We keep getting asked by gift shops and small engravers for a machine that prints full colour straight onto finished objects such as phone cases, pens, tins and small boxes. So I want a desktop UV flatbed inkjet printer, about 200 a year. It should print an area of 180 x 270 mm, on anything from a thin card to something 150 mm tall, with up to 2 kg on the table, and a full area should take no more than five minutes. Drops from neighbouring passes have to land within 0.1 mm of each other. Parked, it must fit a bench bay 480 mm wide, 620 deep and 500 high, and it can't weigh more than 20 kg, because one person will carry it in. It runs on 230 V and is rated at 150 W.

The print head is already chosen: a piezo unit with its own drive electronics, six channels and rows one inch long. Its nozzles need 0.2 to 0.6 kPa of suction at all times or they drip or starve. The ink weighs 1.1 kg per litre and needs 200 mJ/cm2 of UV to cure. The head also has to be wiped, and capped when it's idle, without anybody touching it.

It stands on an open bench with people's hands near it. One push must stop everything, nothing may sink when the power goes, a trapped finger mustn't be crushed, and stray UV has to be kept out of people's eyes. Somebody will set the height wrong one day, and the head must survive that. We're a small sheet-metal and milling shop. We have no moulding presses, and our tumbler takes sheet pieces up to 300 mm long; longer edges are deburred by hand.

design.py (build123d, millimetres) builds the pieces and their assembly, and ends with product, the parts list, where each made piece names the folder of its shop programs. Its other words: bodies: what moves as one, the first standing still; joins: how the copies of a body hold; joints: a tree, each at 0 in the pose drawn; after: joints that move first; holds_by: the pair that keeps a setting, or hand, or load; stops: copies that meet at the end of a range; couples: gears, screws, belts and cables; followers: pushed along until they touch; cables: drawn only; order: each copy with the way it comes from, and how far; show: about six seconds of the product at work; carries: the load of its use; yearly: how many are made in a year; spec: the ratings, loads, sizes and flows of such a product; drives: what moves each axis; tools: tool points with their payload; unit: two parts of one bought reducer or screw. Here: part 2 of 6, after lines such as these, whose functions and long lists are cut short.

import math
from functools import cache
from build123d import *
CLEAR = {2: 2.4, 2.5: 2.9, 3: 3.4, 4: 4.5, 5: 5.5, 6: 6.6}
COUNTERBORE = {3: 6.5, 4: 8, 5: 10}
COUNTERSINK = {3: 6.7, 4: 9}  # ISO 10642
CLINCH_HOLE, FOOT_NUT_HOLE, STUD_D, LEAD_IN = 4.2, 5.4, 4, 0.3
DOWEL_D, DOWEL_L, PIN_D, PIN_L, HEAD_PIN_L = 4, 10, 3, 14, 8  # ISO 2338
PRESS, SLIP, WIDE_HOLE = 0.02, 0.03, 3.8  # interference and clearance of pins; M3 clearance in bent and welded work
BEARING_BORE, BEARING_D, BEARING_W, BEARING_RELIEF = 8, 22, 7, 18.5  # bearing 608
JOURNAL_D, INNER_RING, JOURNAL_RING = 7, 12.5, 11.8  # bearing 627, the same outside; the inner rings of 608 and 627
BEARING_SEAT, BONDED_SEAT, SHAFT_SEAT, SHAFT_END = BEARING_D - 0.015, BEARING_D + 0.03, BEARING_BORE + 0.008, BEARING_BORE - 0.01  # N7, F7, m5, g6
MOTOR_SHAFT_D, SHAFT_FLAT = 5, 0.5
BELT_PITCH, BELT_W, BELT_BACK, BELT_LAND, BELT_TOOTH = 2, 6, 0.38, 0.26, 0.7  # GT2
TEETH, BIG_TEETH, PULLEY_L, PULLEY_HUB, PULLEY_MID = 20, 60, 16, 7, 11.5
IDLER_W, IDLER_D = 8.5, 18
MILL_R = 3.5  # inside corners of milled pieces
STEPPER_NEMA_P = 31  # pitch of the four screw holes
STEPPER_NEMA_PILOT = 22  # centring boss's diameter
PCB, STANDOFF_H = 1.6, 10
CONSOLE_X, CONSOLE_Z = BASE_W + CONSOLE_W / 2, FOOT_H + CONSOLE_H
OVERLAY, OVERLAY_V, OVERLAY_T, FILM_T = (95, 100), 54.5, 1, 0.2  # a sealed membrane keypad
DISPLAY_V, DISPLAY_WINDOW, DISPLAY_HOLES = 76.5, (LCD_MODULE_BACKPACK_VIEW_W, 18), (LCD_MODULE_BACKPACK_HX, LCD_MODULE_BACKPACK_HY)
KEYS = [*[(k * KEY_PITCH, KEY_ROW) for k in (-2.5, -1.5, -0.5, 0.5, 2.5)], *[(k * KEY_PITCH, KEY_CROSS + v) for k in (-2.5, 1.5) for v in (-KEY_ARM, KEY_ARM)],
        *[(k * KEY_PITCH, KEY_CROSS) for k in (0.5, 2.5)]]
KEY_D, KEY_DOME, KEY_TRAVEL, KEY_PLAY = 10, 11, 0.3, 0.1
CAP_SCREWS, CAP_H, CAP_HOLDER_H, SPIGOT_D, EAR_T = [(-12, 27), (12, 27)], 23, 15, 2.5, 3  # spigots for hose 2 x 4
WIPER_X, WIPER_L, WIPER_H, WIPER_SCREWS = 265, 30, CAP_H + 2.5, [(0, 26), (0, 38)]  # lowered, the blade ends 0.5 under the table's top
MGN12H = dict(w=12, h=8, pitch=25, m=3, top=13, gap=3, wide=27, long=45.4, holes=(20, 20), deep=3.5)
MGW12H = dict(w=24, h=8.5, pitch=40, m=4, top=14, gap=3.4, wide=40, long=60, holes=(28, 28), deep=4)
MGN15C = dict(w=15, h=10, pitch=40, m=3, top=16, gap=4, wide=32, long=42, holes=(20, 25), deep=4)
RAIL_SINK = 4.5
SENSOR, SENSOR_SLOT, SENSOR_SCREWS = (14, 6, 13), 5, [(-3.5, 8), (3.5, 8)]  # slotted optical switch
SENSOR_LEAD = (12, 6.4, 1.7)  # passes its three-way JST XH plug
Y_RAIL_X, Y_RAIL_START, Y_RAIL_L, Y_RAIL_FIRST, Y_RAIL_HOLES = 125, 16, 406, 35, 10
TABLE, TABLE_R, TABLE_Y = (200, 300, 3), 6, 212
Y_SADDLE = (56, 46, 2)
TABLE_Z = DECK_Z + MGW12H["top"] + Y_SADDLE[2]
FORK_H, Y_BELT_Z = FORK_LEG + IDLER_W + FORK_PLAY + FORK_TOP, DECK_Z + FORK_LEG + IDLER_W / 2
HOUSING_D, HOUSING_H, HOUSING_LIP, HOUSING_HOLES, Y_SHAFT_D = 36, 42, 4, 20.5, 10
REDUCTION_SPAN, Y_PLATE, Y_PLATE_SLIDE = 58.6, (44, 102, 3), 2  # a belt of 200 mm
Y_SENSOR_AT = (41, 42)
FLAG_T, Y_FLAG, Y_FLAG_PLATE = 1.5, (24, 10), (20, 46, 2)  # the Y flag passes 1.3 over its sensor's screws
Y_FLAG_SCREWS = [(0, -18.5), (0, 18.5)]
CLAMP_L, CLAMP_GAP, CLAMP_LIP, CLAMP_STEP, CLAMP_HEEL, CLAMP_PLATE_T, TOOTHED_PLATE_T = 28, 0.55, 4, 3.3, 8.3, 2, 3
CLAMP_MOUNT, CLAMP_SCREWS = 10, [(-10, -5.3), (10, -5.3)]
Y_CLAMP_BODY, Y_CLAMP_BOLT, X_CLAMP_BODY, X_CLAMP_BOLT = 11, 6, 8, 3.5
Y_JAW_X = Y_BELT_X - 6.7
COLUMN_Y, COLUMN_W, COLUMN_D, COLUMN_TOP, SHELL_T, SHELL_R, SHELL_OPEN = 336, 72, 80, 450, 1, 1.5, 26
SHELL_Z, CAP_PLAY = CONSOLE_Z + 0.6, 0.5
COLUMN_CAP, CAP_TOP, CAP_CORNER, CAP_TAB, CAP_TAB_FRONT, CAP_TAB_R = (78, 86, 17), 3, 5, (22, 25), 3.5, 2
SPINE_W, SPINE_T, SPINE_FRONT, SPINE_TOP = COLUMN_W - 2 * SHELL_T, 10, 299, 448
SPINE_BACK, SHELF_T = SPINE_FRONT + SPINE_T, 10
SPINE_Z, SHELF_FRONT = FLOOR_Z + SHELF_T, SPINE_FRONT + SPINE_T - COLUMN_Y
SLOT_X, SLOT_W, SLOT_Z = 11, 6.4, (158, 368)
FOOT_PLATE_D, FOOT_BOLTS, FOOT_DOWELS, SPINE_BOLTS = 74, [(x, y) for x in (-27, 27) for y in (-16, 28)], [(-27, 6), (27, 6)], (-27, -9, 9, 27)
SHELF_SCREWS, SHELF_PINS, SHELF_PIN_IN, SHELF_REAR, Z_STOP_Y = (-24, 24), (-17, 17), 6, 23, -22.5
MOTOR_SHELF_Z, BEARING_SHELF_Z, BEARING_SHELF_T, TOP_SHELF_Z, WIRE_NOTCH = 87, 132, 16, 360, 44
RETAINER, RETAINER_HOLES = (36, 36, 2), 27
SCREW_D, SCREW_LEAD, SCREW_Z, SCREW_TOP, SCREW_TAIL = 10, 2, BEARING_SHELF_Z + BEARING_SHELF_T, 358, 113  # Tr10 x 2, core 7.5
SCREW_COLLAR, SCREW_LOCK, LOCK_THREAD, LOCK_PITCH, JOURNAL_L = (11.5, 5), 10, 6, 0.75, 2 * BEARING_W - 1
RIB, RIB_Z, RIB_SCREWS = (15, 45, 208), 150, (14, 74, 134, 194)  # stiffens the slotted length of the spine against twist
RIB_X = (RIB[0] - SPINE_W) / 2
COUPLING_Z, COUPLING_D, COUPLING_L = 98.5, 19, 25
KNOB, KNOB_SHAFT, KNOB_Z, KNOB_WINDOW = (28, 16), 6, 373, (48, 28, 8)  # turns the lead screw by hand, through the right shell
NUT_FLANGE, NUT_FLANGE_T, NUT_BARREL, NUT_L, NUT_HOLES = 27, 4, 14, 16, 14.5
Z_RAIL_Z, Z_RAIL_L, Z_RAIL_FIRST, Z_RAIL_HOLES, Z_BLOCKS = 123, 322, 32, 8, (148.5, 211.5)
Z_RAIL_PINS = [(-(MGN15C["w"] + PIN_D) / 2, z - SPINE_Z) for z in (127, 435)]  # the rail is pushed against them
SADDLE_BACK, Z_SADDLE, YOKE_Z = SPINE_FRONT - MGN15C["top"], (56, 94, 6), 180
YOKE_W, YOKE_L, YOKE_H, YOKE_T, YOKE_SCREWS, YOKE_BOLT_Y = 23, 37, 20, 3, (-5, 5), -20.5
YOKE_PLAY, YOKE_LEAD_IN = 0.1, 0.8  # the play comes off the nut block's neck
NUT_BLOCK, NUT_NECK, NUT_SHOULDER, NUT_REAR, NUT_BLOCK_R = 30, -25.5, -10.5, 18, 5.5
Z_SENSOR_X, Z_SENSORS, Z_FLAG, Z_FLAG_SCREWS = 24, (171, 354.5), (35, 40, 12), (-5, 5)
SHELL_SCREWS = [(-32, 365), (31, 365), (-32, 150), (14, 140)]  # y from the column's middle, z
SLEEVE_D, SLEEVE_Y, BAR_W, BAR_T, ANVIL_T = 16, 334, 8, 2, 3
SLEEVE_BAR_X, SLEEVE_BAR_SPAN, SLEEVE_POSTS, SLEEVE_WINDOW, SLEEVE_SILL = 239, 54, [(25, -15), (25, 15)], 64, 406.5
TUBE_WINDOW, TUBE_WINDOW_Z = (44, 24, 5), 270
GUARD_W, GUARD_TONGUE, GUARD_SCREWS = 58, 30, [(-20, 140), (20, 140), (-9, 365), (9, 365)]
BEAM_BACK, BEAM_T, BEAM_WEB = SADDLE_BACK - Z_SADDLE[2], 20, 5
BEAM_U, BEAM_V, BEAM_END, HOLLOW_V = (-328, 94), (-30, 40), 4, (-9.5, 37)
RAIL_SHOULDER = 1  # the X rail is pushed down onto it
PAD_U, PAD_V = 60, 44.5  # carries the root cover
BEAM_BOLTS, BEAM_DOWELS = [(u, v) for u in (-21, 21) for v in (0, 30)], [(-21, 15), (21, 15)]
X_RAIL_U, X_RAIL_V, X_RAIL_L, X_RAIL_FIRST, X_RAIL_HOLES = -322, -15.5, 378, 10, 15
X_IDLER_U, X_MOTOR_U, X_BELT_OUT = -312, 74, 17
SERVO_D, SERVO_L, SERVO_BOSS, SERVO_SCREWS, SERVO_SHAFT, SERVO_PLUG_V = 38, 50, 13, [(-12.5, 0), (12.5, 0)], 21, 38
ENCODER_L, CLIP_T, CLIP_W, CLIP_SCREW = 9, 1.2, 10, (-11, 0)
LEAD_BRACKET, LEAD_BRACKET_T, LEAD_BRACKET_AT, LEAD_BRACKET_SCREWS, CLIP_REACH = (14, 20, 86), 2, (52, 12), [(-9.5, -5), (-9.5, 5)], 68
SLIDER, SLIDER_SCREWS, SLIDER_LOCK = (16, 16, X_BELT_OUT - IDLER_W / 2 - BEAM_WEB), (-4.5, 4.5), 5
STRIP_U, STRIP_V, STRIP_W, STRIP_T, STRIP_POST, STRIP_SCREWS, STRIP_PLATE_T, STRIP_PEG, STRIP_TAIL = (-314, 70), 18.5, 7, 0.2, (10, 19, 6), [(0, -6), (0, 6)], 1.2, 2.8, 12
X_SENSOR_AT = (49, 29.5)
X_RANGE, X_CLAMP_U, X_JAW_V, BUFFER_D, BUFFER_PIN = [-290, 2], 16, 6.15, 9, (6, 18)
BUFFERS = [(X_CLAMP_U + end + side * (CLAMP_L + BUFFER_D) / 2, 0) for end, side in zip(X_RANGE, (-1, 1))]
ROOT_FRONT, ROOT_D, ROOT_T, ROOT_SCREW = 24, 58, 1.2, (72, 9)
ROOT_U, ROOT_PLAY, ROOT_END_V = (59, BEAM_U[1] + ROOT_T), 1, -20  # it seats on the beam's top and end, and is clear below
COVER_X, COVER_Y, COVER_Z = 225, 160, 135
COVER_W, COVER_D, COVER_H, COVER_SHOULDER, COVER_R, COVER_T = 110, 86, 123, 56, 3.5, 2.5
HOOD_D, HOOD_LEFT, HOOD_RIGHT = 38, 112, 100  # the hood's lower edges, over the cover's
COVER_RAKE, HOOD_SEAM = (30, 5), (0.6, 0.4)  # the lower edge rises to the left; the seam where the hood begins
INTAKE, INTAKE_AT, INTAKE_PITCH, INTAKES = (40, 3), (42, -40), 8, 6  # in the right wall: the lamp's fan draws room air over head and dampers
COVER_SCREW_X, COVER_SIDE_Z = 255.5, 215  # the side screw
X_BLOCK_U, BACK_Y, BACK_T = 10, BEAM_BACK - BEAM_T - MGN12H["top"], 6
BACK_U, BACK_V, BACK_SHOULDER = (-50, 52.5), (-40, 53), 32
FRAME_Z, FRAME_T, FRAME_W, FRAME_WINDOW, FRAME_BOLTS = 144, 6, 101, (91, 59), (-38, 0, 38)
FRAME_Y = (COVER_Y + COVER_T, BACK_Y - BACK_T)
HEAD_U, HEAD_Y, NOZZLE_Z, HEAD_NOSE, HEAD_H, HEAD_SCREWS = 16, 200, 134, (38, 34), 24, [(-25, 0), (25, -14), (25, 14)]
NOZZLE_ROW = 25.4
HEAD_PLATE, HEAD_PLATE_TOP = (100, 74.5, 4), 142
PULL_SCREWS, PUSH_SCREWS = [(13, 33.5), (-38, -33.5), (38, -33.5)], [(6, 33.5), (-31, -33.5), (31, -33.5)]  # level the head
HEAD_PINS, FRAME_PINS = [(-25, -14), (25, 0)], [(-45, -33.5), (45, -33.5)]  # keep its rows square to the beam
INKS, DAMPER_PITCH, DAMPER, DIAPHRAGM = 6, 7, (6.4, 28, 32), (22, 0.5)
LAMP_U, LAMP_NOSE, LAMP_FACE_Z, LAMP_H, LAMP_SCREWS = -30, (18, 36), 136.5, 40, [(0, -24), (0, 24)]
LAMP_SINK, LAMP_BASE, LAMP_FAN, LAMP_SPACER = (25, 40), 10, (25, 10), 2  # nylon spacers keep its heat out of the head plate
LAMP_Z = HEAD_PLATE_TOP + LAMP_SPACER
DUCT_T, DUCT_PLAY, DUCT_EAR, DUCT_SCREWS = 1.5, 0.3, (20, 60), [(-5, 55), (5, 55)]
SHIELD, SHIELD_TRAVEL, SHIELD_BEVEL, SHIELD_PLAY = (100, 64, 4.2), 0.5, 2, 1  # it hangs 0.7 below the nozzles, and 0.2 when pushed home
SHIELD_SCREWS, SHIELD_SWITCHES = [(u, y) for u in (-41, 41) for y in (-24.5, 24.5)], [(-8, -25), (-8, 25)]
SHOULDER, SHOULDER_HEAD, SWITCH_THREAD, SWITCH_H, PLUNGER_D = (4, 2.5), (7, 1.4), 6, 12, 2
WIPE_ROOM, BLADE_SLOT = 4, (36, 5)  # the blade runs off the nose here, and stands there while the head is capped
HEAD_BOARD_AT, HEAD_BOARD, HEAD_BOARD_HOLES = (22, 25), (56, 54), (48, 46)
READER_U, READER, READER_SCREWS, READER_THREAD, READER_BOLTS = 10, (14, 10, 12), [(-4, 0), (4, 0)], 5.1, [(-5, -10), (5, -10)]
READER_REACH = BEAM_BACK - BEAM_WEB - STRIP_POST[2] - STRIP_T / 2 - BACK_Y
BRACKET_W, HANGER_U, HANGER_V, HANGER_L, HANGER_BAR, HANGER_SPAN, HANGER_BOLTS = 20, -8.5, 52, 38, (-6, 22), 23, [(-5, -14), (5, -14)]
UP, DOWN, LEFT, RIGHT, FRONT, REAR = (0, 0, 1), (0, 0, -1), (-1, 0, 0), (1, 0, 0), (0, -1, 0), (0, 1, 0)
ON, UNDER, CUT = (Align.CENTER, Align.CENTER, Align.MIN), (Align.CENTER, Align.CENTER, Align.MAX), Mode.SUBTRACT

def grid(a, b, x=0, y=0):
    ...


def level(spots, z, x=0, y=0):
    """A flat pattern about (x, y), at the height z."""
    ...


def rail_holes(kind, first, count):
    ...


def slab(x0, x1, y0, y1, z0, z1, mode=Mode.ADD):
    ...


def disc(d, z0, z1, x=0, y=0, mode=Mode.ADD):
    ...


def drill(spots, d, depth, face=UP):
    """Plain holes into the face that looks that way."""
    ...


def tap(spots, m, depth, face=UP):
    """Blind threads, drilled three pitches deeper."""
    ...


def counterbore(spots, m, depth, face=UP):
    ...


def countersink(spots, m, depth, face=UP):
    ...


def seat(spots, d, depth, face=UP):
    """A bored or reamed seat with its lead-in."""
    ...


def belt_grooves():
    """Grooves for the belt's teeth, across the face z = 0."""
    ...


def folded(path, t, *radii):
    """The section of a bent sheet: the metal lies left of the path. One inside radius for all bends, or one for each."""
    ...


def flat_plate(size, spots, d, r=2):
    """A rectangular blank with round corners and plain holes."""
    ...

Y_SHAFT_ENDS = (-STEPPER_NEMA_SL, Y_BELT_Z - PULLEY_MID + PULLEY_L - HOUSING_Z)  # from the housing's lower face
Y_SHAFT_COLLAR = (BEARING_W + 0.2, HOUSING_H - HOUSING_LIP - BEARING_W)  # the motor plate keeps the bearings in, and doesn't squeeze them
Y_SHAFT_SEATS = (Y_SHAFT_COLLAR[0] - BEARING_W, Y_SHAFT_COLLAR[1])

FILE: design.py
def make_y_shaft():
    low, high = Y_SHAFT_ENDS
    with BuildPart() as shaft:
        disc(SHAFT_END, low, high)
        chamfer(shaft.edges().filter_by(GeomType.CIRCLE), LEAD_IN)
        disc(SHAFT_SEAT, Y_SHAFT_SEATS[0], Y_SHAFT_SEATS[1] + BEARING_W)
        disc(Y_SHAFT_D, *Y_SHAFT_COLLAR)
        for z in (low, high - PULLEY_L):  # flats for the pulleys' set screws
            slab(BEARING_BORE / 2 - SHAFT_FLAT, BEARING_BORE, -BEARING_BORE, BEARING_BORE, z, z + PULLEY_L, CUT)
    return shaft.part


def make_y_motor_plate():
    with BuildPart() as plate:
        with BuildSketch():
            with Locations((0, HOUSING_D / 2 + 2 - Y_PLATE[1] / 2)):
                RectangleRounded(*Y_PLATE[:2], 4)
            Circle(BEARING_RELIEF / 2, mode=CUT)
            with GridLocations(HOUSING_HOLES, HOUSING_HOLES, 2, 2):
                Circle(CLEAR[3] / 2, mode=CUT)
            with Locations((0, -REDUCTION_SPAN)):  # the motor slides to tighten its belt
                SlotCenterToCenter(Y_PLATE_SLIDE, STEPPER_NEMA_PILOT + 0.3, rotation=90, mode=CUT)
                with GridLocations(STEPPER_NEMA_P, STEPPER_NEMA_P, 2, 2):
                    SlotCenterToCenter(Y_PLATE_SLIDE, CLEAR[3], rotation=90, mode=CUT)
        extrude(amount=Y_PLATE[2])
    return plate.part


def make_y_saddle():
    return flat_plate(Y_SADDLE, grid(*MGW12H["holes"]), CLEAR[3], 4)


def make_y_flag():
    (long, high), (wide, deep, t) = Y_FLAG, Y_FLAG_PLATE
    root = 3 * t
    with BuildPart() as flag:
        slab(-wide / 4, 3 * wide / 4, -deep / 2, deep / 2, -t, 0)
        fillet(flag.edges().filter_by(Axis.Z), 2)
        slab(-wide, root, -long / 2 - t, long / 2 + t, -t, 0, CUT)  # reliefs beside the blade
        extrude(Plane.XZ * folded([(root, 0), (-t / 2, 0), (-t / 2, -high)], t, t), long / 2, both=True)
        drill(level(Y_FLAG_SCREWS, 0), 3, t)
    return flag.part


TABLE_CLAMP_SCREWS = [(Y_JAW_X - Y_CLAMP_BOLT - Y_RAIL_X, s * CLAMP_MOUNT / 2) for s in (-1, 1)]
TABLE_FLAG_SCREWS = [(Y_SENSOR_AT[0] - Y_RAIL_X + x, y) for x, y in Y_FLAG_SCREWS]


def make_table():
    with BuildPart() as table:
        with BuildSketch():
            RectangleRounded(*TABLE[:2], TABLE_R)
        extrude(amount=TABLE[2])
        countersink(level(grid(*MGW12H["holes"]) + TABLE_CLAMP_SCREWS + TABLE_FLAG_SCREWS, TABLE[2]), 3, TABLE[2])
    return table.part


def belt_clamp(reach, body, bolt):
    """The belt lies along x on the jaw at z = 0; the face that is screwed on lies at y = -reach."""
    with BuildPart() as clamp:
        slab(-CLAMP_L / 2, CLAMP_L / 2, -reach, CLAMP_LIP, -body, CLAMP_GAP)
        slab(-CLAMP_L, CLAMP_L, -CLAMP_STEP, CLAMP_L, 0, CLAMP_GAP, CUT)
        drill(level(CLAMP_SCREWS, CLAMP_GAP), 3, body + CLAMP_GAP)
        tap([(s * CLAMP_MOUNT / 2, -reach, -bolt) for s in (-1, 1)], 3, 7, FRONT)
    return clamp.part


def make_y_belt_clamp():
    return belt_clamp(TABLE_Z - Y_BELT_Z, Y_CLAMP_BODY, Y_CLAMP_BOLT)


def make_x_belt_clamp():
    with BuildPart() as clamp:
        add(belt_clamp(BEAM_BACK - X_BELT_OUT - BACK_Y, X_CLAMP_BODY, X_CLAMP_BOLT))
        belt_grooves()
    return clamp.part


def make_clamp_plate():  # on the X belt's back
    with BuildPart() as plate:
        slab(-CLAMP_L / 2, CLAMP_L / 2, -CLAMP_HEEL, CLAMP_LIP, 0, CLAMP_PLATE_T)
        fillet(plate.edges().filter_by(Axis.Z), 1)
        drill(level(CLAMP_SCREWS, CLAMP_PLATE_T), CLEAR[3], CLAMP_PLATE_T)
    return plate.part


def make_toothed_plate():  # in the Y belt's teeth
    with BuildPart() as plate:
        slab(-CLAMP_L / 2, CLAMP_L / 2, -CLAMP_HEEL, CLAMP_LIP, -TOOTHED_PLATE_T, 0)
        belt_grooves()
        drill(level(CLAMP_SCREWS, 0), CLEAR[3], TOOTHED_PLATE_T)
    return plate.part


# ---- Column and Z axis

SHELF_LEVELS = [z - SPINE_Z for z in (MOTOR_SHELF_Z + SHELF_T / 2, BEARING_SHELF_Z + BEARING_SHELF_T / 2, TOP_SHELF_Z + SHELF_T / 2)]
SPINE_SCREWS, SPINE_PINS = ([(x, z) for z in SHELF_LEVELS for x in pair] for pair in (SHELF_SCREWS, SHELF_PINS))
SPINE_RIB_SCREWS = [(RIB_X, RIB_Z - SPINE_Z + z) for z in RIB_SCREWS]


def make_spine():
    with BuildPart() as spine:
        with BuildSketch():
            Rectangle(SPINE_W, SPINE_TOP - SPINE_Z, align=(Align.CENTER, Align.MIN))
            with Locations(*[(s * SLOT_X, sum(SLOT_Z) / 2 - SPINE_Z) for s in (-1, 1)]):  # the yoke's legs run here
                SlotOverall(SLOT_Z[1] - SLOT_Z[0], SLOT_W, rotation=90, mode=CUT)
        extrude(amount=SPINE_T)
        drill([(0, Z_RAIL_Z - SPINE_Z + z, SPINE_T) for z in rail_holes(MGN15C, Z_RAIL_FIRST, Z_RAIL_HOLES)], 3, SPINE_T)
        drill([(Z_SENSOR_X + x, z - SPINE_Z - y, SPINE_T) for z in Z_SENSORS for x, y in SENSOR_SCREWS], 3, SPINE_T)
        counterbore(level(SPINE_SCREWS + SPINE_RIB_SCREWS, SPINE_T), 4, SPINE_T)
        seat(level(SPINE_PINS, SPINE_T), PIN_D + SLIP, SPINE_T)
        seat(level(Z_RAIL_PINS, SPINE_T), PIN_D - PRESS, SPINE_T)
        tap([(x, 0, SPINE_T / 2) for x in SPINE_BOLTS], 4, 11.5, FRONT)
        for side in (LEFT, RIGHT):
            tap([(side[0] * SPINE_W / 2, z - SPINE_Z, SHELF_FRONT - y) for y, z in SHELL_SCREWS[::2]], 3, 6, side)
    return spine.part


def make_column_rib():
    with BuildPart() as rib:
        slab(-RIB[0] / 2, RIB[0] / 2, 0, RIB[1], 0, RIB[2])
        tap([(0, 0, z) for z in RIB_SCREWS], 4, 11.5, FRONT)
        drill([(RIB[0] / 2, YOKE_BOLT_Y - SHELF_FRONT, YOKE_Z - RIB_Z + z) for z in YOKE_SCREWS], CLEAR[6], RIB[0], RIGHT)  # the way to the yoke's screws
    return rib.part


def make_column_foot():
    with BuildPart() as foot:
        Box(SPINE_W, FOOT_PLATE_D, SHELF_T, align=ON)
        drill(level(FOOT_BOLTS, 0), 6, SHELF_T, DOWN)
        seat(level(FOOT_DOWELS, 0), DOWEL_D - PRESS, SHELF_T, DOWN)
        counterbore([(x, SHELF_FRONT - SPINE_T / 2, 0) for x in SPINE_BOLTS], 4, SHELF_T, DOWN)
    return foot.part


def shelf(thick, rear):
    """A plate that is pinned and screwed edgewise to the spine's back, about the lead screw's axis."""
    slab(-SPINE_W / 2, SPINE_W / 2, SHELF_FRONT, rear, 0, thick)
    tap([(x, SHELF_FRONT, thick / 2) for x in SHELF_SCREWS], 4, 11.5, FRONT)
    seat([(x, SHELF_FRONT, thick / 2) for x in SHELF_PINS], PIN_D - PRESS, SHELF_PIN_IN + 1, FRONT)


def make_motor_shelf():
    with BuildPart() as plate:
        shelf(SHELF_T, SHELF_REAR)
        drill([(0, 0, SHELF_T)], STEPPER_NEMA_PILOT + 0.1, SHELF_T)
        counterbore(level(grid(STEPPER_NEMA_P, STEPPER_NEMA_P), SHELF_T), 3, SHELF_T)
    return plate.part


def make_bearing_shelf():
    with BuildPart() as plate:
        shelf(BEARING_SHELF_T, SHELF_REAR)
        drill([(0, 0, BEARING_SHELF_T)], BEARING_RELIEF, BEARING_SHELF_T)
        seat([(0, 0, BEARING_SHELF_T)], BEARING_SEAT, 2 * BEARING_W)
        tap(level([*grid(RETAINER_HOLES, RETAINER_HOLES), (0, Z_STOP_Y)], BEARING_SHELF_T), 3, 7)
        tap([(x, SHELF_REAR, z - BEARING_SHELF_Z) for x, z in GUARD_SCREWS[:2]], 3, 6, REAR)
        for side in (LEFT, RIGHT):
            tap([(side[0] * SPINE_W / 2, SHELL_SCREWS[3][0], SHELL_SCREWS[3][1] - BEARING_SHELF_Z)], 3, 6, side)
    return plate.part


def make_top_shelf():
    with BuildPart() as plate:
        shelf(SHELF_T, FOOT_PLATE_D / 2)
        with BuildSketch():  # tubes and cable pass here
            with Locations((0, SHELF_REAR)):
                RectangleRounded(WIRE_NOTCH, WIRE_NOTCH, 6, align=(Align.CENTER, Align.MIN))
        extrude(amount=SHELF_T, mode=CUT)
        drill([(0, 0, SHELF_T)], BEARING_RELIEF, SHELF_T)
        seat([(0, 0, SHELF_T)], BEARING_SEAT, BEARING_W)
        drill(level(SLEEVE_POSTS, SHELF_T, SLEEVE_BAR_X - CONSOLE_X, SLEEVE_Y - COLUMN_Y), 3, SHELF_T)
        tap([(x, SHELF_REAR, z - TOP_SHELF_Z) for x, z in GUARD_SCREWS[2:]], 3, 6, REAR)
        for side in (LEFT, RIGHT):
            tap([(side[0] * SPINE_W / 2, SHELL_SCREWS[1][0], SHELL_SCREWS[1][1] - TOP_SHELF_Z)], 3, 6, side)
    return plate.part


def make_cable_guard():  # keeps tubes and cable from the nut block
    with BuildPart() as guard:
        slab(-GUARD_W / 2, GUARD_W / 2, BEARING_SHELF_Z, TOP_SHELF_Z - 2, 0, SHELL_T)
        slab(-GUARD_TONGUE / 2, GUARD_TONGUE / 2, BEARING_SHELF_Z, TOP_SHELF_Z + SHELF_T, 0, SHELL_T)
        fillet(guard.edges().filter_by(Axis.Z), 2)
        drill(level(GUARD_SCREWS, SHELL_T), WIDE_HOLE, SHELL_T)
    return guard.part


def make_bearing_retainer():
    with BuildPart() as retainer:
        add(flat_plate(RETAINER, grid(RETAINER_HOLES, RETAINER_HOLES), CLEAR[3], 4))
        Hole(BEARING_RELIEF / 2)
    return retainer.part


SADDLE_SCREWS = [s for z in Z_BLOCKS for s in grid(*MGN15C["holes"][::-1], 0, z - YOKE_Z)]


def make_z_saddle():
    t = Z_SADDLE[2]
    with BuildPart() as saddle:
        with BuildSketch():
            RectangleRounded(*Z_SADDLE[:2], 3)
        extrude(amount=t)
        counterbore(level(SADDLE_SCREWS + [(0, v) for v in YOKE_SCREWS], t), 3, t)
        drill(level(BEAM_BOLTS, t), 4, t)
        seat(level(BEAM_DOWELS, t), DOWEL_D - PRESS, t)
    return saddle.part


def make_yoke():
    half = YOKE_W / 2
    with BuildPart() as yoke:
        with BuildSketch() as outline:
            Rectangle(YOKE_W, YOKE_L, align=(Align.CENTER, Align.MIN))
            with Locations((0, YOKE_T)):
                RectangleRounded(YOKE_W - 2 * YOKE_T, 2 * YOKE_L, NUT_BLOCK_R, align=(Align.CENTER, Align.MIN), mode=CUT)
            chamfer(outline.vertices().group_by(Axis.Y)[-1].sort_by(Axis.X)[1:3], YOKE_LEAD_IN)
        extrude(amount=YOKE_H / 2, both=True)
        drill([(0, 0, z) for z in YOKE_SCREWS], 3, YOKE_T, FRONT)
        drill([(half, COLUMN_Y + YOKE_BOLT_Y - SADDLE_BACK, z) for z in YOKE_SCREWS], CLEAR[3], YOKE_W, RIGHT)
    return yoke.part


def make_nut_block():
    half, neck = NUT_BLOCK / 2, (YOKE_W - YOKE_PLAY) / 2 - YOKE_T
    with BuildPart() as block:
        with BuildSketch() as outline:
            Polygon((-neck, NUT_NECK), (neck, NUT_NECK), (neck, NUT_SHOULDER), (half, NUT_SHOULDER), (half, NUT_REAR), (-half, NUT_REAR), (-half, NUT_SHOULDER), (-neck, NUT_SHOULDER), align=None)
            fillet(outline.vertices().group_by(Axis.Y)[1].sort_by(Axis.X)[1:3], NUT_BLOCK_R)
            chamfer(outline.vertices().group_by(Axis.Y)[0], YOKE_LEAD_IN)
        extrude(amount=YOKE_H)
        seat([(0, 0, 0)], NUT_BARREL + 0.2, YOKE_H, DOWN)
        tap(level(grid(NUT_HOLES, NUT_HOLES), 0), 3, 7, DOWN)
        drill([(neck, YOKE_BOLT_Y, YOKE_H / 2 + z) for z in YOKE_SCREWS], 3, 2 * neck, RIGHT)
        tap([(x, NUT_REAR, YOKE_H / 2) for x in Z_FLAG_SCREWS], 3, 6, REAR)
    return block.part


def make_z_flag():
    corner = Z_SENSOR_X + FLAG_T / 2
    with BuildPart() as flag:
        extrude(folded([(corner, FLAG_T - Z_FLAG[1]), (corner, FLAG_T), (corner - Z_FLAG[0], FLAG_T)], FLAG_T, FLAG_T), Z_FLAG[2] / 2, both=True)
        drill([(x, FLAG_T, 0) for x in Z_FLAG_SCREWS], CLEAR[3], FLAG_T, REAR)
    return flag.part


def half_shell():
    x, y = COLUMN_W / 2, COLUMN_D / 2
    with BuildPart() as shell:
        extrude(folded([(SHELL_OPEN / 2, -y), (x, -y), (x, y), (0.2, y)], SHELL_T, SHELL_R), COLUMN_TOP - SHELL_Z, dir=UP)
        drill([(x, v, z - SHELL_Z) for v, z in SHELL_SCREWS], WIDE_HOLE, SHELL_T, RIGHT)
        with BuildSketch(Plane.XZ.offset(-y)):  # the ink tubes come in here
            with Locations((0, TUBE_WINDOW_Z - SHELL_Z)):
                RectangleRounded(*TUBE_WINDOW)
        extrude(amount=SHELL_T, mode=CUT)
    return shell.part


def make_right_shell():
    with BuildPart() as shell:
        add(half_shell())
        with BuildSketch(Plane.YZ.offset(COLUMN_W / 2)):  # a finger reaches the lead screw's knob here
            with Locations((0, KNOB_Z + 12 - SHELL_Z)):
                RectangleRounded(*KNOB_WINDOW)
        extrude(amount=-SHELL_T, mode=CUT)
    return shell.part


def make_left_shell():
    other = mirror(half_shell(), Plane.YZ)
    with BuildPart() as shell:
        add(other)
        with BuildSketch(Plane.YZ.offset(-COLUMN_W / 2)):  # open under the cap, so that the shell comes off with the sleeve in place
            with Locations((SLEEVE_Y - COLUMN_Y, COLUMN_TOP - SHELL_Z)):
                RectangleRounded(SLEEVE_WINDOW, 2 * (COLUMN_TOP - SLEEVE_SILL), 1.5)
        extrude(amount=SHELL_T, mode=CUT)
    return shell.part


def make_column_cap():
    rail_front, screw_z = SPINE_FRONT - MGN15C["h"] - COLUMN_Y, Z_RAIL_Z + rail_holes(MGN15C, Z_RAIL_FIRST, Z_RAIL_HOLES)[-1] - COLUMN_TOP
    front, half = rail_front - CAP_TAB_FRONT, MGN15C["w"] / 2 + CAP_PLAY
    with BuildPart() as cap:
        with BuildSketch(Plane.XY.offset(CAP_TOP)):
            RectangleRounded(*COLUMN_CAP[:2], CAP_CORNER)
        extrude(amount=-COLUMN_CAP[2])
        slab(-CAP_TAB[0] / 2, CAP_TAB[0] / 2, front, -COLUMN_D / 2 - CAP_PLAY, CAP_TOP - CAP_TAB[1], CAP_TOP)  # covers the rail's end
        fillet(cap.edges().filter_by(Axis.Z).group_by(Axis.Y)[0], CAP_TAB_R)
        chamfer(cap.edges().group_by(Axis.Z)[-1], 0.8)
        with BuildSketch():
            RectangleRounded(COLUMN_W + 2 * CAP_PLAY, COLUMN_D + 2 * CAP_PLAY, SHELL_R + SHELL_T)
        extrude(amount=-CAP_TAB[1], mode=CUT)
        slab(-half, half, rail_front, 0, -CAP_TAB[1], 0, CUT)
        drill([(0, front, screw_z)], WIDE_HOLE, CAP_TAB_FRONT, FRONT)
    return cap.part

def make_sleeve_shelf():
    reach, half = SLEEVE_POSTS[1][0] + 5, SLEEVE_POSTS[1][1] + 5
    with BuildPart() as plate:
        add(sleeve_bar(SLEEVE_BAR_SPAN, 3, ANVIL_T))
        slab(0, reach, -half, half, 0, ANVIL_T)
        fillet(plate.edges().filter_by(Axis.Z).group_by(Axis.X)[-1], 2)
        drill(level(SLEEVE_POSTS, ANVIL_T), CLEAR[3], ANVIL_T)
    return plate.part


def sleeve_bar(span, hole=CLEAR[3], t=BAR_T):
    return flat_plate((BAR_W, span + BAR_W, t), [(0, -span / 2), (0, span / 2)], hole)


def make_column_bar():
    return sleeve_bar(SLEEVE_BAR_SPAN)


def make_carriage_bar():
    return sleeve_bar(HANGER_SPAN)


# ---- Beam and X axis

def make_beam():
    (left, right), (low, high) = BEAM_U, BEAM_V
    with BuildPart() as beam:
        with BuildSketch() as outline:
            Polygon((left, low), (right, low), (right, PAD_V), (PAD_U, PAD_V), (PAD_U - PAD_V + high, high), (left, high), align=None)
            fillet(outline.vertices().group_by(Axis.Y)[1].sort_by(Axis.X)[-1], 8)
        extrude(amount=BEAM_T)
        slab(left, right, low, X_RAIL_V - MGN12H["w"] / 2, BEAM_T, BEAM_T + RAIL_SHOULDER)
        with BuildSketch(Plane.XY.offset(BEAM_WEB)):  # the hollow for belt and strip, open at the root
            with Locations((left + BEAM_END, HOLLOW_V[0])):
                RectangleRounded(right - left + 10, HOLLOW_V[1] - HOLLOW_V[0], MILL_R, align=Align.MIN)
        extrude(amount=BEAM_T, mode=CUT)
        with BuildSketch():
            with Locations((X_IDLER_U + SLIDER_LOCK, 0)):  # for the screw that locks the idler's slider
                SlotCenterToCenter(5, CLEAR[3])
            with Locations(X_SENSOR_AT):
                RectangleRounded(*SENSOR_LEAD, rotation=90)
        extrude(amount=BEAM_WEB, mode=CUT)
        tap([(X_RAIL_U + u, X_RAIL_V, BEAM_T) for u in rail_holes(MGN12H, X_RAIL_FIRST, X_RAIL_HOLES)], 3, 8)
        countersink(level(BEAM_BOLTS, BEAM_WEB), 4, BEAM_WEB)
        seat(level(BEAM_DOWELS, 0), DOWEL_D + SLIP, BEAM_WEB, DOWN)
        drill([(X_MOTOR_U, 0, BEAM_WEB)], SERVO_BOSS + 0.1, BEAM_WEB)
        countersink(level(SERVO_SCREWS, BEAM_WEB, X_MOTOR_U), 3, BEAM_WEB)
        seat(level(BUFFERS, 0), BUFFER_PIN[0] - PRESS, BEAM_WEB, DOWN)
        drill(level([(u, STRIP_V + v) for u in STRIP_U for _, v in STRIP_SCREWS] + [(X_SENSOR_AT[0] + y, X_SENSOR_AT[1] + x) for x, y in SENSOR_SCREWS], BEAM_WEB), 3, BEAM_WEB)
        drill(level(LEAD_BRACKET_SCREWS, BEAM_WEB, *LEAD_BRACKET_AT), 3, BEAM_WEB)
        drill([(left, v, BEAM_WEB + SLIDER[2] / 2) for v in SLIDER_SCREWS], CLEAR[3], BEAM_END + 1, LEFT)
        drill([(ROOT_SCREW[0], PAD_V, ROOT_SCREW[1])], 3, PAD_V - HOLLOW_V[1], REAR)
        tap([(right, ROOT_END_V, ROOT_SCREW[1])], 3, 6, RIGHT)
    return beam.part


def make_lead_bracket():  # on the beam's back, beside the motor; it carries the clip of the three moving leads
    foot, wide, reach = LEAD_BRACKET
    with BuildPart() as bracket:
        extrude(Plane.XZ * folded([(0, -reach), (0, 0), (-foot, 0)], LEAD_BRACKET_T, LEAD_BRACKET_T), wide / 2, both=True)
        drill(level(LEAD_BRACKET_SCREWS, 0), CLEAR[3], LEAD_BRACKET_T)
        drill([(0, 0, CLIP_SCREW[0] - CLIP_REACH)], CLINCH_HOLE, LEAD_BRACKET_T, RIGHT)
    return bracket.part


def make_idler_slider():
    with BuildPart() as slider:
        Box(*SLIDER, align=ON)
        drill([(0, 0, SLIDER[2]), (SLIDER_LOCK, 0, SLIDER[2])], 3, SLIDER[2])
        tap([(-SLIDER[0] / 2, v, SLIDER[2] / 2) for v in SLIDER_SCREWS], 3, 11, LEFT)
    return slider.part


def make_strip_post():
    with BuildPart() as post:
        add(flat_plate(STRIP_POST, STRIP_SCREWS, CLEAR[3]))
        disc(STRIP_PEG, 0, STRIP_POST[2] + STRIP_PLATE_T)  # the strip hooks on here
    return post.part


def make_strip_plate():
    return flat_plate((*STRIP_POST[:2], STRIP_PLATE_T), [*STRIP_SCREWS, (0, 0)], CLEAR[3])


def make_root_cover():
    wide, low, high, bend = ROOT_U[1] - ROOT_U[0], BEAM_V[0] - ROOT_PLAY - ROOT_T, PAD_V + ROOT_T, 2 * ROOT_T
    with BuildPart() as cover:
        extrude(Plane.YZ * folded([(high, -ROOT_D), (high, 0), (low, 0), (low, -ROOT_D)], ROOT_T, ROOT_T), wide - bend, dir=RIGHT)
        extrude(Plane.XZ.offset(-low - bend) * folded([(wide, -ROOT_D), (wide, 0), (0, 0)], ROOT_T, ROOT_T), high - low - 2 * bend, dir=REAR)
        for v in (low, high - ROOT_T):  # top and bottom run out over the end wall
            slab(0, wide, v, v + ROOT_T, -ROOT_D, -bend - 0.5)
        slab(wide - ROOT_T, wide, low + ROOT_T + 0.2, high - ROOT_T - 0.2, -ROOT_D, -bend - 0.5)
        drill([(ROOT_SCREW[0] - ROOT_U[0], high, ROOT_SCREW[1] - ROOT_FRONT)], WIDE_HOLE, ROOT_T, REAR)
        drill([(wide, ROOT_END_V, ROOT_SCREW[1] - ROOT_FRONT)], WIDE_HOLE, ROOT_T, RIGHT)
    return cover.part


# ---- Carriage

READER_V = X_SENSOR_AT[1] + FLAG_T / 2  # top of the reader's bracket
X_CLAMP_BOLTS = [(X_CLAMP_U + s * CLAMP_MOUNT / 2, X_JAW_V - X_CLAMP_BOLT) for s in (-1, 1)]
BACK_BOLTS = [(u, FRAME_Z + FRAME_T / 2 - YOKE_Z) for u in FRAME_BOLTS]


def make_carriage_back():
    (left, right), (low, high) = BACK_U, BACK_V
    with BuildPart() as back:
        with BuildSketch():
            Polygon((left, low), (right, low), (right, high), (left + BACK_SHOULDER, high), (left, high - BACK_SHOULDER), align=None)
            with Locations((LAMP_U, LAMP_Z + (LAMP_BASE + LAMP_H) / 2 - YOKE_Z)):  # the lamp's warm air leaves here
                RectangleRounded(LAMP_SINK[0], LAMP_H - LAMP_BASE, MILL_R, mode=CUT)
        extrude(amount=BACK_T)
        counterbore(level(grid(*MGN12H["holes"], X_BLOCK_U, X_RAIL_V) + X_CLAMP_BOLTS, BACK_T), 3, BACK_T)
        drill(level(BACK_BOLTS, BACK_T), CLEAR[3], BACK_T)
        drill(level(DUCT_SCREWS, BACK_T, LAMP_U, LAMP_Z - YOKE_Z), 3, BACK_T)
        drill(level(grid(*HEAD_BOARD_HOLES, *HEAD_BOARD_AT), BACK_T) + level(READER_BOLTS, BACK_T, READER_U, READER_V) + level(HANGER_BOLTS, BACK_T, HANGER_U, HANGER_V), 3, BACK_T)
        tap([(right, COVER_SIDE_Z - YOKE_Z, BACK_T / 2)], 3, 7, RIGHT)
    return back.part


def make_carriage_frame():
    front, rear = FRAME_Y[0] - HEAD_Y, FRAME_Y[1] - HEAD_Y
    with BuildPart() as frame:
        slab(-FRAME_W / 2, FRAME_W / 2, front, rear, 0, FRAME_T)
        with BuildSketch():
            RectangleRounded(*FRAME_WINDOW, MILL_R)
        extrude(amount=FRAME_T, mode=CUT)
        drill(level(PULL_SCREWS, FRAME_T), CLEAR[3], FRAME_T)
        drill(level(PUSH_SCREWS, FRAME_T), 3, FRAME_T)
        seat(level(FRAME_PINS, FRAME_T), PIN_D - PRESS, FRAME_T)
        drill([(u, rear, FRAME_T / 2) for u in FRAME_BOLTS], 3, rear - FRAME_WINDOW[1] / 2, REAR)
        drill([(COVER_SCREW_X - CONSOLE_X, front, FRAME_T / 2)], 3, -front - FRAME_WINDOW[1] / 2, FRONT)
    return frame.part


def make_head_plate():
    t = HEAD_PLATE[2]
    with BuildPart() as plate:
        with BuildSketch():
            RectangleRounded(*HEAD_PLATE[:2], 3)
            for u, (wide, deep) in ((HEAD_U, HEAD_NOSE), (LAMP_U, LAMP_NOSE)):
                with Locations((u, 0)):
                    RectangleRounded(wide + 0.4, deep + 0.4, MILL_R, mode=CUT)
        extrude(amount=-t)
        drill(level(PULL_SCREWS + SHIELD_SCREWS, 0) + level(HEAD_SCREWS, 0, HEAD_U) + level(LAMP_SCREWS, 0, LAMP_U), 3, t)
        drill(level(SHIELD_SWITCHES, 0), SWITCH_THREAD, t)
        seat(level(FRAME_PINS, 0), PIN_D + SLIP, t)
        seat(level(HEAD_PINS, 0, HEAD_U), PIN_D - PRESS, t)
    return plate.part


def make_lamp_shield():  # walls the lamp's light in, and is the first to touch the work: it then lifts and opens its switches
    t = SHIELD[2]
    with BuildPart() as shield:
        with BuildSketch():
            RectangleRounded(*SHIELD[:2], 2 * SHIELD_BEVEL)
        extrude(amount=-t)
        chamfer(shield.edges().group_by(Axis.Z)[0], SHIELD_BEVEL)
        with BuildSketch():
            with Locations((HEAD_U + WIPE_ROOM / 2, 0)):
                RectangleRounded(HEAD_NOSE[0] + WIPE_ROOM + SHIELD_PLAY, HEAD_NOSE[1] + SHIELD_PLAY, MILL_R)
            with Locations((LAMP_U, 0)):
                RectangleRounded(LAMP_NOSE[0] + SHIELD_PLAY, LAMP_NOSE[1] + SHIELD_PLAY, MILL_R)
            with Locations((WIPER_X - CONSOLE_X, 0)):
                SlotOverall(*BLADE_SLOT, rotation=90)
        extrude(amount=-t, mode=CUT)
        drill(level(SHIELD_SCREWS, -t), SHOULDER[0] + 0.2, t, DOWN)
        drill(level(SHIELD_SCREWS, -t), COUNTERBORE[4], t + SHIELD_TRAVEL - SHOULDER[1], DOWN)
    return shield.part


def make_lamp_duct():  # closes the fins in, and leads their air out through the carriage's back
    half, end, rear = LAMP_SINK[0] / 2 + DUCT_PLAY, LAMP_SINK[1] / 2 + DUCT_PLAY, FRAME_Y[1] - HEAD_Y
    with BuildPart() as duct:
        slab(-half - DUCT_T, half + DUCT_T, -end - DUCT_T, rear, LAMP_BASE - DUCT_T, LAMP_H + DUCT_PLAY + DUCT_T)
        slab(-DUCT_EAR[0] / 2, DUCT_EAR[0] / 2, rear - EAR_T, rear, LAMP_H, DUCT_EAR[1])
        slab(-half, half, -end, rear, LAMP_BASE, LAMP_H + DUCT_PLAY, CUT)
        slab(-half, half, -end, end, 0, LAMP_BASE, CUT)  # goes over the heat sink
        slab(-half, half, -half, half, LAMP_H, DUCT_EAR[1], CUT)  # and round the fan
        drill([(x, rear, z) for x, z in DUCT_SCREWS], WIDE_HOLE, EAR_T, REAR)
    return duct.part


def make_head_board():
    return flat_plate((*HEAD_BOARD, PCB), grid(*HEAD_BOARD_HOLES), 3.2)


def angle_bracket(reach, t, bolts):
    """Screwed to the carriage's back at y = 0, with its top at z = 0."""
    extrude(Plane.YZ * folded([(reach, 0), (0, 0), (0, bolts[0][1] - 5)], t, t), BRACKET_W / 2, both=True)
    drill([(u, t, v) for u, v in bolts], CLEAR[3], t, REAR)


def make_reader_bracket():
    with BuildPart() as bracket:
        angle_bracket(READER_REACH + 4.5, FLAG_T, READER_BOLTS)
        slab(0, X_SENSOR_AT[0] + 1 - READER_U, READER_REACH - 8, READER_REACH - 2, -FLAG_T, 0)  # the home sensor's flag
        drill(level(READER_SCREWS, 0, 0, READER_REACH), CLEAR[2], FLAG_T)
        drill(level(CLAMP_SCREWS[:1], 0, X_CLAMP_U - READER_U, BEAM_BACK - X_BELT_OUT - BACK_Y), CLEAR[4], FLAG_T)  # the key's way to the belt clamp
    return bracket.part


def make_sleeve_hanger():
    with BuildPart() as hanger:
        angle_bracket(HANGER_L, ANVIL_T, HANGER_BOLTS)
        drill(level([(0, -HANGER_SPAN / 2), (0, HANGER_SPAN / 2)], 0, *HANGER_BAR), 3, ANVIL_T)
    return hanger.part


def make_carriage_cover():
    deep = COVER_D + HOOD_D
    with BuildSketch() as outline:
        Polygon((0, -COVER_H), (COVER_W, -COVER_H), (COVER_W, COVER_H), (COVER_SHOULDER, COVER_H), (0, COVER_H - COVER_SHOULDER), align=None)
        fillet(outline.vertices(), COVER_R + 0.5)
    room = offset(outline.sketch, -COVER_T)
    with BuildPart() as cover:
        extrude(outline.sketch, deep, dir=DOWN)
        fillet(cover.edges().group_by(Axis.Z)[-1], COVER_R)
        extrude(Plane.XY.offset(-COVER_T) * room, deep, dir=DOWN, mode=CUT)
        split(bisect_by=Plane.XZ, keep=Keep.BOTTOM)  # open below
        slab(0, COVER_W, 0, HOOD_RIGHT, -deep, -COVER_D, CUT)  # the beam passes under the hood
        slab(0, COVER_SHOULDER, 0, HOOD_LEFT, -deep, -COVER_D, CUT)  # and the sleeve enters it
        slab(0, COVER_W, COVER_H - HOOD_SEAM[1], COVER_H, -COVER_D, HOOD_SEAM[0] - COVER_D, CUT)
        with BuildSketch():
            Polygon((0, 0), (COVER_RAKE[0], 0), (0, COVER_RAKE[1]), align=None)
        extrude(amount=-deep, mode=CUT)
        with BuildSketch(Plane.YZ.offset(COVER_W)):
            with Locations(INTAKE_AT), GridLocations(0, INTAKE_PITCH, 1, INTAKES):
                SlotOverall(*INTAKE)
        extrude(amount=-COVER_T, mode=CUT)
        drill([(COVER_SCREW_X - COVER_X, FRAME_Z + FRAME_T / 2 - COVER_Z, 0)], CLEAR[3], COVER_T)
        drill([(COVER_W, COVER_SIDE_Z - COVER_Z, COVER_Y - BACK_Y + BACK_T / 2)], CLEAR[3], COVER_T, RIGHT)
    return cover.part


# ---- Bought parts

@cache
def make_screw(standard, m, length):
    """The head bears on z = 0; a countersunk head and a set screw end there."""
    with BuildPart() as screw:
        disc(m, -length, 0)
        chamfer(screw.edges().group_by(Axis.Z)[0], 0.12 * m)
        top, key = 0, {2: 1.5, 2.5: 2, 3: 2, 4: 2.5, 6: 4}[m]
        if standard == "ISO4762":
            top, key = m, {3: 2.5, 4: 3, 6: 5}[m]
            disc({3: 5.5, 4: 7, 6: 10}[m], 0, top)
            chamfer(screw.edges().group_by(Axis.Z)[-1], 0.1 * m)
        elif standard == "ISO7045":
            wide, top = {2: (4, 1.6), 2.5: (5, 2.1), 3: (5.6, 2.4), 4: (8, 3.1)}[m]
            disc(wide, 0, top)
            fillet(screw.edges().group_by(Axis.Z)[-1], 0.55 * top)
        elif standard == "ISO7380":
            top = 0.55 * m
            disc(1.9 * m, 0, top)
            fillet(screw.edges().group_by(Axis.Z)[-1], 0.85 * top)
        elif standard == "ISO10642":
            Cone(m / 2, COUNTERSINK[m] / 2, (COUNTERSINK[m] - m) / 2, align=UNDER)
        else:
            key = m / 2
        with BuildSketch(Plane.XY.offset(top)):
            if standard == "ISO7045":
                Rectangle(m, m / 4)
                Rectangle(m / 4, m)
            else:
                RegularPolygon(key / 2, 6, major_radius=False)
        extrude(amount=-0.4 * m, mode=CUT)
    return screw.part


def tube(d, bore, z0, z1):
    with BuildPart() as piece:
        disc(d, z0, z1)
        disc(bore, z0, z1, mode=CUT)
    return piece.part


def make_nut(m, flats, high):
    with BuildPart() as nut:
        with BuildSketch():
            RegularPolygon(flats / 2, 6, major_radius=False)
            Circle(m / 2, mode=CUT)
        extrude(amount=high)
    return nut.part


def make_lock_nut():
    with BuildPart() as nut:
        add(make_nut(LOCK_THREAD, 10, 5.2))
        add(tube(9.4, LOCK_THREAD, 0, 7))  # the nylon ring's collar
    return nut.part


def make_shoulder_screw():
    """The shoulder bears on z = 0."""
    top = SHOULDER[1] + SHOULDER_HEAD[1]
    with BuildPart() as screw:
        disc(3, -HEAD_PLATE[2], 0)
        chamfer(screw.edges().group_by(Axis.Z)[0], LEAD_IN)
        disc(SHOULDER[0], 0, top)
        disc(SHOULDER_HEAD[0], SHOULDER[1], top)
        with BuildSketch(Plane.XY.offset(top)):
            RegularPolygon(1, 6, major_radius=False)
        extrude(amount=-1.5, mode=CUT)
    return screw.part


def make_clinch_nut(m, shank, d, high):
    with BuildPart() as nut:
        disc(d, 0, high)
        disc(shank, -0.9, 0)
        Hole(m / 2)
    return nut.part


def make_stud(length):
    with BuildPart() as stud:
        disc(STUD_D, 0, length)
        chamfer(stud.edges().group_by(Axis.Z)[-1], 0.12 * STUD_D)
    return stud.part


def make_dowel(d, length):
    with BuildPart() as dowel:
        disc(d, 0, length)
        chamfer(dowel.edges().filter_by(GeomType.CIRCLE), d / 10)
    return dowel.part


def make_outer_ring(inner):
    with BuildPart() as ring:
        add(tube(BEARING_D, inner + 0.1, 0, BEARING_W))
        disc(19, 0, 0.3, mode=CUT)  # the seals lie back
        disc(19, BEARING_W - 0.3, BEARING_W, mode=CUT)
    return ring.part


def rail_section(kind, play=0):
    w, n, h = kind["w"] / 2 + play, kind["w"] / 2 - 1 + play, kind["h"]
    half = [(w, -play), (w, 0.45 * h), (n, 0.58 * h), (n, 0.68 * h), (w, 0.8 * h), (w, 0.95 * h + play), (w - 0.05 * h, h + play)]
    with BuildSketch(Plane.YZ) as section:
        Polygon(*half, *[(-y, z) for y, z in half[::-1]], align=None)
    return section.sketch


def make_rail(kind, length, first, count):
    spots = [(x, 0, kind["h"]) for x in rail_holes(kind, first, count)]
    with BuildPart() as rail:
        extrude(rail_section(kind), length, dir=RIGHT)
        drill(spots, kind["m"] + 0.5, kind["h"])
        drill(spots, 2 * kind["m"], RAIL_SINK)
    return rail.part


def make_block(kind):
    half, side = kind["long"] / 2, kind["wide"] / 2
    with BuildPart() as block:
        slab(7 - half, half - 7, -side, side, kind["gap"], kind["top"])
        slab(-half, half, 0.4 - side, side - 0.4, kind["gap"], kind["top"] - 0.5)  # end caps and wipers
        extrude(rail_section(kind, 0.03), half, both=True, mode=CUT)
        drill(level(grid(*kind["holes"]), kind["top"]), 3, kind["deep"])
    return block.part


def toothed_rim(teeth):
    r = teeth * BELT_PITCH / (2 * math.pi) - BELT_LAND
    with BuildSketch() as rim:
        Circle(r)
        with PolarLocations(r, teeth, 180 / teeth):
            Polygon((0.3, 0.75), (-0.75, 0.45), (-0.75, -0.45), (0.3, -0.75), align=None, mode=CUT)
    return rim.sketch


def make_pulley(teeth, bore, hub, flange, m=3):
    with BuildPart() as pulley:
        extrude(Plane.XY.offset(PULLEY_HUB) * toothed_rim(teeth), PULLEY_L - PULLEY_HUB)
        disc(hub, 0, PULLEY_HUB)
        disc(flange, PULLEY_HUB, PULLEY_HUB + 1)
        disc(flange, PULLEY_L - 1, PULLEY_L)
        Hole(bore / 2)
        drill([(hub / 2, 0, PULLEY_HUB / 2)], m, hub / 2, RIGHT)
        drill([(0, hub / 2, PULLEY_HUB / 2)], m, hub / 2, REAR)
    return pulley.part


def make_idler_wheel():
    half = IDLER_W / 2 - 0.25
    with BuildPart() as wheel:
        extrude(toothed_rim(TEETH), half, both=True)
        disc(IDLER_D, -half, -3.5)
        disc(IDLER_D, 3.5, half)
        disc(5.1, -half, half, mode=CUT)
        disc(7.1, -3.05, 3.05, mode=CUT)
    return wheel.part


def make_idler_hub():
    with BuildPart() as hub:
        disc(5, -IDLER_W / 2, IDLER_W / 2)
        disc(7, -3, 3)  # its two ball races
        disc(3.1, -IDLER_W / 2, IDLER_W / 2, mode=CUT)
    return hub.part


def make_belt(teeth_1, teeth_2, span):
    """Round a pulley at the origin and one at x = span."""
    r1, r2 = (n * BELT_PITCH / (2 * math.pi) for n in (teeth_1, teeth_2))
    lean = math.asin((r1 - r2) / span)
    wrap, run = r1 * (math.pi / 2 + lean), span * math.cos(lean)
    half = wrap + run + r2 * (math.pi / 2 - lean)

    def point(s, out):
        """s along the pitch line from the first pulley's far side, to either hand."""
        s = (s + half) % (2 * half) - half
        along = min(max(abs(s) - wrap, 0), run)
        turn = math.pi - min(abs(s), wrap) / r1 - max(abs(s) - wrap - run, 0) / r2
        r = r1 + (r2 - r1) * along / run + out
        return span * along / run + r * math.cos(turn), math.copysign(r * math.sin(turn), s)

    count = round(2 * half / BELT_PITCH)
    tooth = [(-0.6, -BELT_LAND), (-0.35, -BELT_LAND - BELT_TOOTH), (0.35, -BELT_LAND - BELT_TOOTH), (0.6, -BELT_LAND)]
    inside = Wire.make_polygon([point(2 * half * (k + 0.5) / count + s, out) for k in range(count) for s, out in tooth])
    a, b, c, d, e, f = (point(s, BELT_BACK) for s in (-wrap, 0, wrap, wrap + run, half, -wrap - run))
    with BuildLine() as back:
        ThreePointArc(a, b, c)
        Line(c, d)
        ThreePointArc(d, e, f)
        Line(f, a)
    return Part([Solid.extrude(Face(back.wire(), [inside]), (0, 0, BELT_W))])


def make_servo_shaft():
    with BuildPart() as shaft:
        disc(MOTOR_SHAFT_D, -27.9, SERVO_SHAFT)
        chamfer(shaft.edges().group_by(Axis.Z)[-1], LEAD_IN)
        slab(MOTOR_SHAFT_D / 2 - SHAFT_FLAT, MOTOR_SHAFT_D, -MOTOR_SHAFT_D, MOTOR_SHAFT_D, SERVO_SHAFT - 15, SERVO_SHAFT, CUT)
    return shaft.part


def make_servo():
    with BuildPart() as motor:
        disc(SERVO_D, -SERVO_L, 0)
        fillet(motor.edges().group_by(Axis.Z)[-1], 1)
        disc(SERVO_BOSS, 0, 2)
        disc(SERVO_D - 4, -SERVO_L - ENCODER_L, -SERVO_L)  # encoder
        slab(-14, 14, 0, 34, -SERVO_L - 4, -SERVO_L - 2)  # its board, with the plugs for motor and encoder
        slab(-13, -3, 28, SERVO_PLUG_V, -SERVO_L - ENCODER_L, -SERVO_L - 4)
        slab(-1, 13, 28, SERVO_PLUG_V, -SERVO_L - ENCODER_L, -SERVO_L - 4)
        drill([(0, 0, 2)], MOTOR_SHAFT_D + 0.1, 30)
        drill(level(SERVO_SCREWS, 0), 3, 4)
    return motor.part


def make_lead_screw():
    with BuildPart() as screw:
        disc(MOTOR_SHAFT_D, SCREW_TAIL - SCREW_Z, 0)
        disc(LOCK_THREAD, -2 * BEARING_W - SCREW_LOCK, 0)
        disc(JOURNAL_D, -JOURNAL_L, TOP_SHELF_Z + SHELF_T + 1 - SCREW_Z)
        disc(KNOB_SHAFT, 0, KNOB_Z + KNOB[1] - 4 - SCREW_Z)  # carries the release knob
        disc(SCREW_COLLAR[0], 0, SCREW_COLLAR[1])  # shrunk on and faced: it stands on the inner ring all round
        disc(SCREW_D, 0, SCREW_TOP - SCREW_Z)
        chamfer(screw.edges().group_by(Axis.Z)[0] + screw.edges().group_by(Axis.Z)[-1], 0.5)
        slab(KNOB_SHAFT / 2 - SHAFT_FLAT, KNOB_SHAFT, -KNOB_SHAFT, KNOB_SHAFT, KNOB_Z - SCREW_Z, KNOB_Z + KNOB[1] - SCREW_Z, CUT)  # flat for the knob's set screw
    return screw.part


def make_lead_nut():
    with BuildPart() as nut:
        disc(NUT_FLANGE, -NUT_FLANGE_T, 0)
        disc(NUT_BARREL, 0, NUT_L)
        Hole(SCREW_D / 2 + 0.05)
        drill(level(grid(NUT_HOLES, NUT_HOLES), 0), CLEAR[3], NUT_FLANGE_T)
    return nut.part


def make_release_knob():
    with BuildPart() as knob:
        disc(KNOB[0], 0, KNOB[1])
        chamfer(knob.edges().filter_by(GeomType.CIRCLE), 1)
        with PolarLocations(KNOB[0] / 2, 16):  # grip
            Cylinder(1.2, KNOB[1], align=ON, mode=CUT)
        disc(KNOB_SHAFT, 0, KNOB[1] - 3, mode=CUT)
        drill([(KNOB[0] / 2, 0, PULLEY_HUB / 2)], 3, KNOB[0] / 2, RIGHT)
        drill([(0, KNOB[0] / 2, PULLEY_HUB / 2)], 3, KNOB[0] / 2, REAR)
    return knob.part


def make_coupling():
    with BuildPart() as coupling:
        add(tube(COUPLING_D, MOTOR_SHAFT_D, 0, COUPLING_L))
        for k in range(4):  # the cuts that let it flex
            with Locations(Rot(0, 0, 180 * k) * Pos(-4, 0, 9.5 + 2 * k)):
                Box(COUPLING_D, COUPLING_D, 0.6, align=(Align.MIN, Align.CENTER, Align.CENTER), mode=CUT)
    return coupling.part


def make_fork_sensor():
    wide, deep, high = SENSOR
    with BuildPart() as sensor:
        Box(*SENSOR, align=ON)
        slab(-wide / 2, wide / 2, 0, 12, 0, EAR_T)
        slab(-SENSOR_SLOT / 2, SENSOR_SLOT / 2, -deep, deep, EAR_T, high, CUT)
        drill(level(SENSOR_SCREWS, EAR_T), 3.2, EAR_T)
    return sensor.part


def make_encoder_strip():
    with BuildPart() as strip:
        slab(STRIP_U[0] - STRIP_POST[0] / 2, STRIP_U[1] + STRIP_POST[0] / 2 + STRIP_TAIL, -STRIP_W / 2, STRIP_W / 2, 0, STRIP_T)
        with BuildSketch():  # hooked on at one end; drawn taut by its tail, then clamped, at the other
            with Locations((STRIP_U[0], 0)):
                Circle(STRIP_PEG / 2 + 0.1)
            with Locations((STRIP_U[1], 0)):
                SlotCenterToCenter(3, STRIP_PEG + 0.2)
        extrude(amount=STRIP_T, mode=CUT)
    return strip.part


def make_reader():
    with BuildPart() as reader:
        Box(*READER, align=UNDER)
        slab(-READER[0], READER[0], -0.9, 0.9, -READER[2], -5.5, CUT)
        drill(level(READER_SCREWS, 0), 2, READER_THREAD)
    return reader.part


DAMPER_SPOTS = [((k - (INKS - 1) / 2) * DAMPER_PITCH, -6) for k in range(INKS)]


def make_printhead():
    with BuildPart() as head:
        with BuildSketch():
            RectangleRounded(*HEAD_NOSE, MILL_R)
        extrude(amount=NOZZLE_Z - HEAD_PLATE_TOP)
        with BuildSketch():
            RectangleRounded(57, 40, 3)
        extrude(amount=EAR_T)
        Box(44, 40, HEAD_H, align=ON)
        slab(-14, 14, 14, 19, HEAD_H, HEAD_H + 3)  # sockets of the two flat cables
        for x, y in DAMPER_SPOTS:
            disc(3.2, HEAD_H, HEAD_H + 7, x, y)  # ink inlet
            slab(0.7 * x - 0.3, 0.7 * x + 0.3, -NOZZLE_ROW / 2, NOZZLE_ROW / 2, NOZZLE_Z - HEAD_PLATE_TOP, NOZZLE_Z - HEAD_PLATE_TOP + 0.2, CUT)  # a row of nozzles, one inch long
        drill(level(HEAD_SCREWS, EAR_T), CLEAR[3], EAR_T)
        drill(level(HEAD_PINS, EAR_T), PIN_D + SLIP, EAR_T)  # its datum holes
    return head.part


def make_damper():
    with BuildPart() as damper:
        Box(*DAMPER, align=ON)
        fillet(damper.edges().filter_by(Axis.X), 3)
        disc(4.5, DAMPER[2], DAMPER[2] + 4)  # the tube's nut
        drill([(0, 0, 0)], 3.2, 8, DOWN)
        drill([(DAMPER[0] / 2, 0, DAMPER[2] / 2)], *DIAPHRAGM, RIGHT)  # room air bears on the diaphragm, which opens the sprung inlet valve
    return damper.part


def make_lamp():
    with BuildPart() as lamp:
        with BuildSketch():
            RectangleRounded(*LAMP_NOSE, MILL_R)
        extrude(amount=LAMP_FACE_Z - LAMP_Z)
        Box(12, 55, EAR_T, align=ON)
        Box(*LAMP_SINK, LAMP_H, align=ON)
        with Locations((0, 0, LAMP_BASE)), GridLocations(3.8, 0, 6, 1):  # fins
            Box(2.4, LAMP_SINK[1], LAMP_H, align=ON, mode=CUT)
        drill(level(LAMP_SCREWS, EAR_T), CLEAR[3], EAR_T)
    return lamp.part


def make_shield_switch():
    with BuildPart() as switch:
        with BuildSketch():
            RegularPolygon(3.5, 6, major_radius=False)
        extrude(amount=SWITCH_H)
        disc(SWITCH_THREAD, LEAD_IN - HEAD_PLATE[2], 0)
        disc(PLUNGER_D + 0.06, -HEAD_PLATE[2], 4, mode=CUT)
    return switch.part


def make_switch_plunger():
    with BuildPart() as plunger:
        disc(PLUNGER_D, -HEAD_PLATE[2] - SHIELD_TRAVEL, 2.5)
    return plunger.part


def make_overlay():
    with BuildPart() as overlay:
        with BuildSketch():
            with Locations((0, OVERLAY_V)):
                RectangleRounded(*OVERLAY, 5)
        extrude(amount=OVERLAY_T)
        add(make_display_pane(), mode=CUT)
        drill(level(KEYS, OVERLAY_T), KEY_D + KEY_PLAY, FILM_T)
        drill(level(KEYS, OVERLAY_T - FILM_T), KEY_DOME + KEY_PLAY, FILM_T + KEY_TRAVEL)
    return overlay.part


def make_display_pane():
    with BuildPart() as pane:
        with BuildSketch():
            with Locations((0, DISPLAY_V)):
                RectangleRounded(*DISPLAY_WINDOW, 1.5)
        extrude(amount=OVERLAY_T)
    return pane.part


def make_key_cap():
    with BuildPart() as key:
        disc(KEY_D, OVERLAY_T - FILM_T, OVERLAY_T + KEY_TRAVEL)
        fillet(key.edges().group_by(Axis.Z)[-1], KEY_TRAVEL)
        disc(KEY_DOME, OVERLAY_T - 2 * FILM_T, OVERLAY_T - FILM_T)
    return key.part
